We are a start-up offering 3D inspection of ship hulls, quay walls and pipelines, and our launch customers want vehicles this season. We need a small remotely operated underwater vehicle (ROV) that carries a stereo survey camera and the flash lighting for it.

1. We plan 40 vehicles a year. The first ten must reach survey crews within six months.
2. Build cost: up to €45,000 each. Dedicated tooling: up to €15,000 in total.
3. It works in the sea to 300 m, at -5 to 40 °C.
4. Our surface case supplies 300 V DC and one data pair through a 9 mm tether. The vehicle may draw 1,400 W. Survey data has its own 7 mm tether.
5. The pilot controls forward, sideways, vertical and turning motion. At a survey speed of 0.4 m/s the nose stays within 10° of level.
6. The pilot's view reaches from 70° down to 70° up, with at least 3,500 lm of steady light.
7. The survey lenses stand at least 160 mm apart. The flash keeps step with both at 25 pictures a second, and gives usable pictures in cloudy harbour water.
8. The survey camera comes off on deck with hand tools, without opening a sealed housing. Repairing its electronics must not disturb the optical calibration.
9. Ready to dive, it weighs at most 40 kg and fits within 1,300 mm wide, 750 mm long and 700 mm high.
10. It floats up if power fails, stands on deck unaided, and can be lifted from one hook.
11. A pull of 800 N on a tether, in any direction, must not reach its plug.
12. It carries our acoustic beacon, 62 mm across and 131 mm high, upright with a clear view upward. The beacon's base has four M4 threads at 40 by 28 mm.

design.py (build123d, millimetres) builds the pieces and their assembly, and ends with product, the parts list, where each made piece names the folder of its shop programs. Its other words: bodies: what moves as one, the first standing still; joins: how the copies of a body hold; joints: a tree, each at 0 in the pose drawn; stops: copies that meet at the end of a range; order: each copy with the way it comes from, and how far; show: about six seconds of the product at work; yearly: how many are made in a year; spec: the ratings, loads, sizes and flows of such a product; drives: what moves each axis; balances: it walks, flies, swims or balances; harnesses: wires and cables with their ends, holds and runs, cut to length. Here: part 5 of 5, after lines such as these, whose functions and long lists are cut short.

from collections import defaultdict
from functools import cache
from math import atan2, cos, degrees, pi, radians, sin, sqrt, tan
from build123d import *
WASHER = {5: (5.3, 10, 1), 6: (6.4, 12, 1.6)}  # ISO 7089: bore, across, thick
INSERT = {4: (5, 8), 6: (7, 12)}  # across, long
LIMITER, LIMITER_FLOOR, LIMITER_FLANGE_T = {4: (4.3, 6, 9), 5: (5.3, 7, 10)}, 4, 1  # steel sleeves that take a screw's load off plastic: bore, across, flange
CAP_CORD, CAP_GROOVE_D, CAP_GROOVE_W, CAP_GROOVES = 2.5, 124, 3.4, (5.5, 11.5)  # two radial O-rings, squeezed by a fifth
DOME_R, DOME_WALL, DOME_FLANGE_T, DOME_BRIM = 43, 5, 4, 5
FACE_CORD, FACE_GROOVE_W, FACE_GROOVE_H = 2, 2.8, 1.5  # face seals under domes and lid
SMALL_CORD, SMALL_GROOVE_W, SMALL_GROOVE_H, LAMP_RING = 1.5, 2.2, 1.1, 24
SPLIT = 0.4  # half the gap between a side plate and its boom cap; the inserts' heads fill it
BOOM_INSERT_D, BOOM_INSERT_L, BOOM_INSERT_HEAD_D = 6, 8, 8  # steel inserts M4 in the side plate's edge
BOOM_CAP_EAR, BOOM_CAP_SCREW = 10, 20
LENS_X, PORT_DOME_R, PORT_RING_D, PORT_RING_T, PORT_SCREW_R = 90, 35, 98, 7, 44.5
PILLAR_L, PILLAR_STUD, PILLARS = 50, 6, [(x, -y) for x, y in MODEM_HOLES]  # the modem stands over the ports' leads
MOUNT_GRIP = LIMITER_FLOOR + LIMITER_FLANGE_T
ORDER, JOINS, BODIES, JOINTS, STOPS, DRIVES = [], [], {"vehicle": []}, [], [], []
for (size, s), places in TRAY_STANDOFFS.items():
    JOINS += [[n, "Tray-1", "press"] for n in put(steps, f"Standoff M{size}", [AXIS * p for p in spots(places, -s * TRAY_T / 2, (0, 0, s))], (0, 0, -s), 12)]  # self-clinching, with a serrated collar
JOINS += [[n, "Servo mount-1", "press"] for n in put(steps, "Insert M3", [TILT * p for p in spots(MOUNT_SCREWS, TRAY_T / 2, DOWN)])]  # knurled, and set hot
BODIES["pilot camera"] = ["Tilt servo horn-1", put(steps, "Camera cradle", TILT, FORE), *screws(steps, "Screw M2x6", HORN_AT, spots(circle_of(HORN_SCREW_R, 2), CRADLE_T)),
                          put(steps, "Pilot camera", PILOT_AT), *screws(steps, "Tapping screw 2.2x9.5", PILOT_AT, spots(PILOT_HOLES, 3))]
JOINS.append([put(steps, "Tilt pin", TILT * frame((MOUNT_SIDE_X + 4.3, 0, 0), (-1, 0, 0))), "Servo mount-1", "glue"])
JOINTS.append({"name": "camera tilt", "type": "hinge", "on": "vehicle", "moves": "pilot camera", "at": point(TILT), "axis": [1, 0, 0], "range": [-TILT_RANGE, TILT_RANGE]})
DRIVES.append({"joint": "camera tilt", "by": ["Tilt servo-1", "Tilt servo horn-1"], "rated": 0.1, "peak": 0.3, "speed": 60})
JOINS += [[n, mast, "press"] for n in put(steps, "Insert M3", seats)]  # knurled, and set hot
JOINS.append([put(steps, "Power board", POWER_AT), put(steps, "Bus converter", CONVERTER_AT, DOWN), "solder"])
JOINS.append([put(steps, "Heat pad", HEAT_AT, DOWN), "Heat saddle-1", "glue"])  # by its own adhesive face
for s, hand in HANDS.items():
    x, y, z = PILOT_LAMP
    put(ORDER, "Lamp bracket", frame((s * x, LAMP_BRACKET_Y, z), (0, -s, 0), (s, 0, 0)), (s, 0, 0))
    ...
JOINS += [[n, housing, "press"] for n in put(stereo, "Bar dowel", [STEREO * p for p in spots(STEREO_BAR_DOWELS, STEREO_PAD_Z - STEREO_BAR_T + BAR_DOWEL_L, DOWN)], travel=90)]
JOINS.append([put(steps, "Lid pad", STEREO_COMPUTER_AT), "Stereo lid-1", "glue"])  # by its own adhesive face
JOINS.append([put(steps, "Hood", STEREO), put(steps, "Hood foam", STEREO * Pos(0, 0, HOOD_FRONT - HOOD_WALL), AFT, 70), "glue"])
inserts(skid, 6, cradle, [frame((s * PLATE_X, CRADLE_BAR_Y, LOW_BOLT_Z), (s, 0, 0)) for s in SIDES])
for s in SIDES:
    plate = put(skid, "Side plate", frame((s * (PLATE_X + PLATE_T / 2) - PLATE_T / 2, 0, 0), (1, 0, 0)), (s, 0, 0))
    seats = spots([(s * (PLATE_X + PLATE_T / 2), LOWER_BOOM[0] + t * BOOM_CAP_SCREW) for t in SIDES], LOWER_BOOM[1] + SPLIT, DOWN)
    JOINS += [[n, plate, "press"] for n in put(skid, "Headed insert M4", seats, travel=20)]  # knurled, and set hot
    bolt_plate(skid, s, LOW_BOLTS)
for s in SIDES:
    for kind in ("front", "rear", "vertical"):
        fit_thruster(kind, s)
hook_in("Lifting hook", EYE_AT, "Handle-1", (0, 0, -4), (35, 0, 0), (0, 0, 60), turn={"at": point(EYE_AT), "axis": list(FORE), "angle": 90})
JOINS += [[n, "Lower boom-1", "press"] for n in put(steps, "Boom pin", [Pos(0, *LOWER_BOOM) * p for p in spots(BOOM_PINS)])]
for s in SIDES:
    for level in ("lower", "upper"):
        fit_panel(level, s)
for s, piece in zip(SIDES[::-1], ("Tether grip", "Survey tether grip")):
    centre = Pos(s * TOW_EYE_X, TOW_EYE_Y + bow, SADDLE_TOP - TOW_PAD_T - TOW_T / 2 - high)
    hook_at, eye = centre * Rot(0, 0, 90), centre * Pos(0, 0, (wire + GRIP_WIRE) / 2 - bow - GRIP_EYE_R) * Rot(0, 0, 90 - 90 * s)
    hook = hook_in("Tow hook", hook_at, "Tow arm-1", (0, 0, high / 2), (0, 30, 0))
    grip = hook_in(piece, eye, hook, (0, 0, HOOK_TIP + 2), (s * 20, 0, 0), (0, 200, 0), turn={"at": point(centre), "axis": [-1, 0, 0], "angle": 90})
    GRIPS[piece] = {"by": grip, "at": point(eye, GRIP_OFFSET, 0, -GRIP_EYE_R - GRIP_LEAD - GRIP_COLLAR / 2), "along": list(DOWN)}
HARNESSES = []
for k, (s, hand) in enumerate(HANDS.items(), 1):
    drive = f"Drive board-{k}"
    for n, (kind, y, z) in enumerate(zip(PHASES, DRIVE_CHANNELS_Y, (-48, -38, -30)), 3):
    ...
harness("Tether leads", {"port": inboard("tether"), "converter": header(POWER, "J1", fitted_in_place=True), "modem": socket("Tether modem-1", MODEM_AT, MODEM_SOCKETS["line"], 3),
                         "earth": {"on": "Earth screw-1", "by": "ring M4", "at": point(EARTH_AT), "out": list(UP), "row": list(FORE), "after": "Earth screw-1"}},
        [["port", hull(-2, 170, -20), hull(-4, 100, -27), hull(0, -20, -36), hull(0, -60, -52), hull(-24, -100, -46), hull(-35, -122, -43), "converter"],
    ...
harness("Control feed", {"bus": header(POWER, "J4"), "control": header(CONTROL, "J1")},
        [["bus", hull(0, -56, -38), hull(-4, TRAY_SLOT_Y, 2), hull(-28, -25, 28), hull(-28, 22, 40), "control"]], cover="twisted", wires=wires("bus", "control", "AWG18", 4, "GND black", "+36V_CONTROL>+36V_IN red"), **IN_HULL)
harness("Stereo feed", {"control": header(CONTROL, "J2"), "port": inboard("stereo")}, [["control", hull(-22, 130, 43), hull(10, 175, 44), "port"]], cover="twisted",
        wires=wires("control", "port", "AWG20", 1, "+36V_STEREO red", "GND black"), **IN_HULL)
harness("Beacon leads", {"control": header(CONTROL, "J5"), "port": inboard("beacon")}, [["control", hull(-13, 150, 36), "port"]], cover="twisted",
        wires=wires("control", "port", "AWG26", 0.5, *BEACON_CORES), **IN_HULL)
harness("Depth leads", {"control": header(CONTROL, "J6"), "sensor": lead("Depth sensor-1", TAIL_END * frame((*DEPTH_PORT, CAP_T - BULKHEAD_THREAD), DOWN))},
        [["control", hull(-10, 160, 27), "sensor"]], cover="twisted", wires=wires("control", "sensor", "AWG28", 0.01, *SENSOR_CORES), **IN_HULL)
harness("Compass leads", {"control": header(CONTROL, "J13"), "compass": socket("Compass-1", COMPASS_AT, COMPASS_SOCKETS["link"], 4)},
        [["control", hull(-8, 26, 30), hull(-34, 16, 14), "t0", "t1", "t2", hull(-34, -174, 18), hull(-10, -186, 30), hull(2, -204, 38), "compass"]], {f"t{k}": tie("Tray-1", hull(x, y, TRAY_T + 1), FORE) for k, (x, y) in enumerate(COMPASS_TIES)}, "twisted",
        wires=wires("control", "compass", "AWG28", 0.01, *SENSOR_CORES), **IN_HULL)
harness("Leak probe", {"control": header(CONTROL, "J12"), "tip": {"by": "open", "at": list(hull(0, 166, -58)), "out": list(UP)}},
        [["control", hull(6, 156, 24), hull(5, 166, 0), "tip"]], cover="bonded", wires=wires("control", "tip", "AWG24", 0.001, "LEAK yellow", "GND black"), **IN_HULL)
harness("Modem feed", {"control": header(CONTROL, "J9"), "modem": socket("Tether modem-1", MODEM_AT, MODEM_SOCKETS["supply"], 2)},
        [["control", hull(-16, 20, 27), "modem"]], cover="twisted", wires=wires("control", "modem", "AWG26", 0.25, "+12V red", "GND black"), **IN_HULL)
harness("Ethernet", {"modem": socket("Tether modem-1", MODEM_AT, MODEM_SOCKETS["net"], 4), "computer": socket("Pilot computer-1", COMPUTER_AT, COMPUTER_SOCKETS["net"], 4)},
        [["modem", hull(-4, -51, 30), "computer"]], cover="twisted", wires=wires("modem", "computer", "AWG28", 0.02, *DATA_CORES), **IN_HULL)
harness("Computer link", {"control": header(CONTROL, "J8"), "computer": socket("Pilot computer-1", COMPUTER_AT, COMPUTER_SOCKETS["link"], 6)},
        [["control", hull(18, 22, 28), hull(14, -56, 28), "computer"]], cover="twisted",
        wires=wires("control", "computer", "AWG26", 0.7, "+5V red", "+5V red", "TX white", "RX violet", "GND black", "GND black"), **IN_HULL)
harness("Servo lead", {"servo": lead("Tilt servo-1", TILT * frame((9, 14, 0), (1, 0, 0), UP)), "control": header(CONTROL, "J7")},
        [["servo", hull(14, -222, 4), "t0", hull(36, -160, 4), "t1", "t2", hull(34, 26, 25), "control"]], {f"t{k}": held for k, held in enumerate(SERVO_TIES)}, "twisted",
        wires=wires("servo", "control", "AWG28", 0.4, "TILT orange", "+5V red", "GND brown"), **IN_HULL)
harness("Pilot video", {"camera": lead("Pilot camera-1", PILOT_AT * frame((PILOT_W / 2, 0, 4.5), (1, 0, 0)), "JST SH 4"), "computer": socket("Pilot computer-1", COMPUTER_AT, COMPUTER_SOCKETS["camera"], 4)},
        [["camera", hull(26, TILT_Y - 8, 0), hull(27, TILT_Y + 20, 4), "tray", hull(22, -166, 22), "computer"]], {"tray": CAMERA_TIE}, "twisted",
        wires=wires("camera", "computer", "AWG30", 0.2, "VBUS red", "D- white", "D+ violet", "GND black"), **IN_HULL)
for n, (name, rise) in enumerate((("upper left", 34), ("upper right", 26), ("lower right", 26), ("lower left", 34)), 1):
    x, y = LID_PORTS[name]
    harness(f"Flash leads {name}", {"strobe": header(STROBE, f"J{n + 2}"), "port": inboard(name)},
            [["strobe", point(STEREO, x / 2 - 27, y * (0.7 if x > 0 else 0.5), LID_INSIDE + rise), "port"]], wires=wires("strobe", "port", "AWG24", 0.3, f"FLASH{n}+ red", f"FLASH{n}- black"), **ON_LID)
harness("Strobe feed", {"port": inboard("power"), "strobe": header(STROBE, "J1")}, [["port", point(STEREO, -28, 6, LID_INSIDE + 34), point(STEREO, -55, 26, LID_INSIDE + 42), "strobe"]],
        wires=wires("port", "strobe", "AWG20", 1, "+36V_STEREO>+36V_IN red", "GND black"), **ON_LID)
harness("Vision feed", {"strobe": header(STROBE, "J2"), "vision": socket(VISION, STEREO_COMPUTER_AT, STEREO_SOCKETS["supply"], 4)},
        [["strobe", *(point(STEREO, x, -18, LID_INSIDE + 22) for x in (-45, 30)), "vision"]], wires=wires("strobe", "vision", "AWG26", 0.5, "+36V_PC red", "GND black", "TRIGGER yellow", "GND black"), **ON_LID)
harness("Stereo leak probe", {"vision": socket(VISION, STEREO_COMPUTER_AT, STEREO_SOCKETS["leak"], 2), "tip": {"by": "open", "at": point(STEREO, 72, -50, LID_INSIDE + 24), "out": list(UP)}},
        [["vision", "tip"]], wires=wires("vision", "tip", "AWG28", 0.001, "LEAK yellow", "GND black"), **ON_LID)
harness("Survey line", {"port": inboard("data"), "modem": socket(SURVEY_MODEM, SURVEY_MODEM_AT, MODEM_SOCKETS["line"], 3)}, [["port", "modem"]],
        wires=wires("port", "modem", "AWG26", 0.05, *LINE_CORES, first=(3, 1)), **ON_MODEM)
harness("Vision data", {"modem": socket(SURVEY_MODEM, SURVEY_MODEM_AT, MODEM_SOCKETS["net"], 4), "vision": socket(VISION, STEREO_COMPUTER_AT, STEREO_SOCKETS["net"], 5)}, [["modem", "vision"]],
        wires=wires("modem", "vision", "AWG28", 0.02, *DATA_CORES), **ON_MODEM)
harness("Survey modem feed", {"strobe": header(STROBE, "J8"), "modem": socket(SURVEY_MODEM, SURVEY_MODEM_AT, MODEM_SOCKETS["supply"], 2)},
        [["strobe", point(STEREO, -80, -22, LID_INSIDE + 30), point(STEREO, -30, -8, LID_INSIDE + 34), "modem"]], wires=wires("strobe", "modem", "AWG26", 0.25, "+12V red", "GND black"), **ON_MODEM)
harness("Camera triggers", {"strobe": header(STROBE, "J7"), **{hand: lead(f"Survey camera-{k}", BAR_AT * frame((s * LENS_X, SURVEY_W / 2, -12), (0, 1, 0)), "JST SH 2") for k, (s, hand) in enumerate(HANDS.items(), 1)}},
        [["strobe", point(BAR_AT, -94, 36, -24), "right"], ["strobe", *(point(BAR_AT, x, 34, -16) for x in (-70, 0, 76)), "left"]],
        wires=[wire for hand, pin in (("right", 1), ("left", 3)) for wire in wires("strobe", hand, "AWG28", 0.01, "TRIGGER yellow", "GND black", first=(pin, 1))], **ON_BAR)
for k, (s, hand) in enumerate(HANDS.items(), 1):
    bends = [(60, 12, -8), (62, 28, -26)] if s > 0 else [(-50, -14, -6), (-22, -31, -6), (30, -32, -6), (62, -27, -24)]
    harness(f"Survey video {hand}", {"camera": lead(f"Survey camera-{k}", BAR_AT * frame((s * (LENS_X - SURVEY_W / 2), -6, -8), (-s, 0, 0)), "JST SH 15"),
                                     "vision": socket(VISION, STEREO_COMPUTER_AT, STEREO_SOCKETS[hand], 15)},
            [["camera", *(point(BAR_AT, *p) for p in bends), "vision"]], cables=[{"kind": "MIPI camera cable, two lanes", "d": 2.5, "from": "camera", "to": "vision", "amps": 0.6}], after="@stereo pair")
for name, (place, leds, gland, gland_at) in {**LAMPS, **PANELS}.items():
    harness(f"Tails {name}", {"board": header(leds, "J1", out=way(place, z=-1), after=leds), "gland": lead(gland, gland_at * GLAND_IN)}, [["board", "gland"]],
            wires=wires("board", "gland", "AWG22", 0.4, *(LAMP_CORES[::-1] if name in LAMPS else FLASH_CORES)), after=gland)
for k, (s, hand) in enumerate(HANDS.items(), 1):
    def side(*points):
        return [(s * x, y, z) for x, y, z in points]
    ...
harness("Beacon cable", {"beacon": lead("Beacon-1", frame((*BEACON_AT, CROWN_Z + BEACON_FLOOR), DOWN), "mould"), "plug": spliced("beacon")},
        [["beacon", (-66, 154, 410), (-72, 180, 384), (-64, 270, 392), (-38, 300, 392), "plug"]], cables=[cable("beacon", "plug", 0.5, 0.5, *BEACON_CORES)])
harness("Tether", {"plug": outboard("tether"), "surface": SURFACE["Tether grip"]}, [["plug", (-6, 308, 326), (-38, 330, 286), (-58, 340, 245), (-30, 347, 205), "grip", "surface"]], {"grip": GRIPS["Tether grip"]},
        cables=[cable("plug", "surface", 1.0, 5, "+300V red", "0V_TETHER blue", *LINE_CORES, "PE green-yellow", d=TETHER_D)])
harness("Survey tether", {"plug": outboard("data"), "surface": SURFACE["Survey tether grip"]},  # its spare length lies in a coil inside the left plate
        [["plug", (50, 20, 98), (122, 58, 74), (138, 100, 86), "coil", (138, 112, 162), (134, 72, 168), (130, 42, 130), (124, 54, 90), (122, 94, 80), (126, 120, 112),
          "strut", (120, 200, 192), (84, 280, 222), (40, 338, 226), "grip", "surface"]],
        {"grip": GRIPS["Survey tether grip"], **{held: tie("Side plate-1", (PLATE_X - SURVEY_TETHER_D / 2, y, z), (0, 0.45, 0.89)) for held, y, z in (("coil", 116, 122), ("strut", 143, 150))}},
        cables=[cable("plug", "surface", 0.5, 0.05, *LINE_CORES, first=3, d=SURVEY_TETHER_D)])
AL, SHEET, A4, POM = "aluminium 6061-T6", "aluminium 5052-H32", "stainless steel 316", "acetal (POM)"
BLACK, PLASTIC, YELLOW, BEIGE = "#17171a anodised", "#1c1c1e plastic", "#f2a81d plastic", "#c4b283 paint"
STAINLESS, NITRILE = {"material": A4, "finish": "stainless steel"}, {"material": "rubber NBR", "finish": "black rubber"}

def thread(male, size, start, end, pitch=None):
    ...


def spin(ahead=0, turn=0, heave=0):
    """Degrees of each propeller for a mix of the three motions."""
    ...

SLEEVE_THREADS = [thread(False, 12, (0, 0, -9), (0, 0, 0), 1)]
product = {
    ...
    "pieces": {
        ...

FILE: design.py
        "Tether plug": {"bought": "wet-mate keyed cable plug, 5 shrouded contacts, moulded, with locking sleeve", "material": POM, "finish": PLASTIC, "grams": 12, "threads": SLEEVE_THREADS},
        "Earth screw": {"bought": "ISO4762 M4x8", **STAINLESS},
        "Earth lock washer": {"bought": "serrated lock washer DIN 6798 A 4.3", **STAINLESS, "grams": 0.2},
        "Heat pad": {"bought": "glass-reinforced thermal pad 32 x 56 x 1, 5 W/mK, adhesive on one face and a sliding foil on the other", "material": "silicone", "finish": "grey rubber", "grams": 5.5},
        "Lid pad": {"bought": "soft thermal gap pad 50 x 40 x 5, 3 W/mK, adhesive on one face", "material": "silicone", "finish": "grey rubber", "grams": 28},
        "Rail spacer": {"bought": "round spacer 6.4 x 10 x 50, anodised", "material": AL, "finish": BLACK, "grams": 6.3},
        "Cap O-ring": {"bought": f"ORING {CAP_GROOVE_D - 1}x{CAP_CORD}", **NITRILE},  # stretched onto its groove
        "Dome O-ring": {"bought": f"ORING {2 * DOME_R - FACE_CORD}x{FACE_CORD}", **NITRILE},
        "Port O-ring": {"bought": f"ORING {2 * PORT_DOME_R - FACE_CORD}x{FACE_CORD}", **NITRILE},
        "Lamp O-ring": {"bought": f"ORING {LAMP_RING}x{SMALL_CORD}", **NITRILE},
        "Lid O-ring": {"bought": "nitrile O-ring seal 210 x 2, laid in an oval groove", **NITRILE, "grams": 2.6},
        "Panel O-ring": {"bought": "nitrile O-ring seal 72 x 1.5, laid in an oblong groove", **NITRILE, "grams": 0.5},
        "Pillar": {"bought": "hexagon pillar M3 x 50, male and female", **STAINLESS, "grams": 10,
                   "threads": [thread(True, 3, (0, 0, 0), (0, 0, -PILLAR_STUD)), thread(False, 3, (0, 0, PILLAR_L), (0, 0, PILLAR_L - 10))]},
        "Spacer": {"bought": "round spacer 3.2 x 6 x 4", "material": AL, "finish": "aluminium", "grams": 0.2},
        "Standoff M3": {"bought": "STANDOFF M3x8"},
        "Standoff M2.5": {"bought": "STANDOFF M2.5x8"},

        "Insert M3": {"bought": "INSERT M3x6"},
        **{f"Insert M{size}": {"bought": f"INSERT M{size}x{length}", **STAINLESS} for size, (_, length) in INSERT.items()},
        **{f"Flanged sleeve M{size}": {"bought": f"flanged compression limiter M{size} x {MOUNT_GRIP}", **STAINLESS, "grams": 1} for size in LIMITER},
        "Long flanged sleeve M4": {"bought": f"flanged compression limiter M4 x {BOOM_CAP_EAR + LIMITER_FLANGE_T}", **STAINLESS, "grams": 1.5},
        "Headed insert M4": {"bought": "headed knurled heat-set insert M4 x 8, head 8 x 0.8", **STAINLESS, "grams": 1.3, "threads": [thread(False, 4, (0, 0, 2 * SPLIT), (0, 0, -BOOM_INSERT_L))]},
        **{f"Washer M{size}": {"bought": f"ISO7089 M{size}", **STAINLESS} for size in WASHER},
        "Large washer M6": {"bought": "large washer ISO 7093 M6", **STAINLESS, "grams": 2.8},
        "Duct screw M3x16": {"bought": "ISO10642 M3x16", "material": A4, "finish": "blackened stainless steel"},
        "Lock nut M3": {"bought": "ISO10511 M3", **STAINLESS},
        "Lock nut M6": {"bought": "ISO7040 M6", **STAINLESS},
    },
    "bodies": BODIES,
    "joins": JOINS,
    "joints": JOINTS,
    "stops": STOPS,
    "drives": DRIVES,
    "harnesses": HARNESSES,
    "order": ORDER,
    "balances": True,
    "show": [{"move": {**spin(heave=-900), "camera tilt": 70}, "seconds": 1.5},
             {"light": True, "seconds": 0.5},
             {"move": {**spin(ahead=1440, heave=-1080), "camera tilt": 15}, "seconds": 2, "steady": True},
             {"move": {**spin(ahead=1440, turn=720, heave=-1260), "camera tilt": 0}, "seconds": 1.2, "steady": True},
             {"move": {**spin(ahead=1800, turn=720), "camera tilt": -70}, "seconds": 1.5}],
    "spec": {"grams": 31000, "depth_m": 300, "volts": 300, "watts": 1400, "ip": 68, "rpm": 3600, "use": "underwater, salt water", "celsius": [-5, 40], "ambient": 40},
}
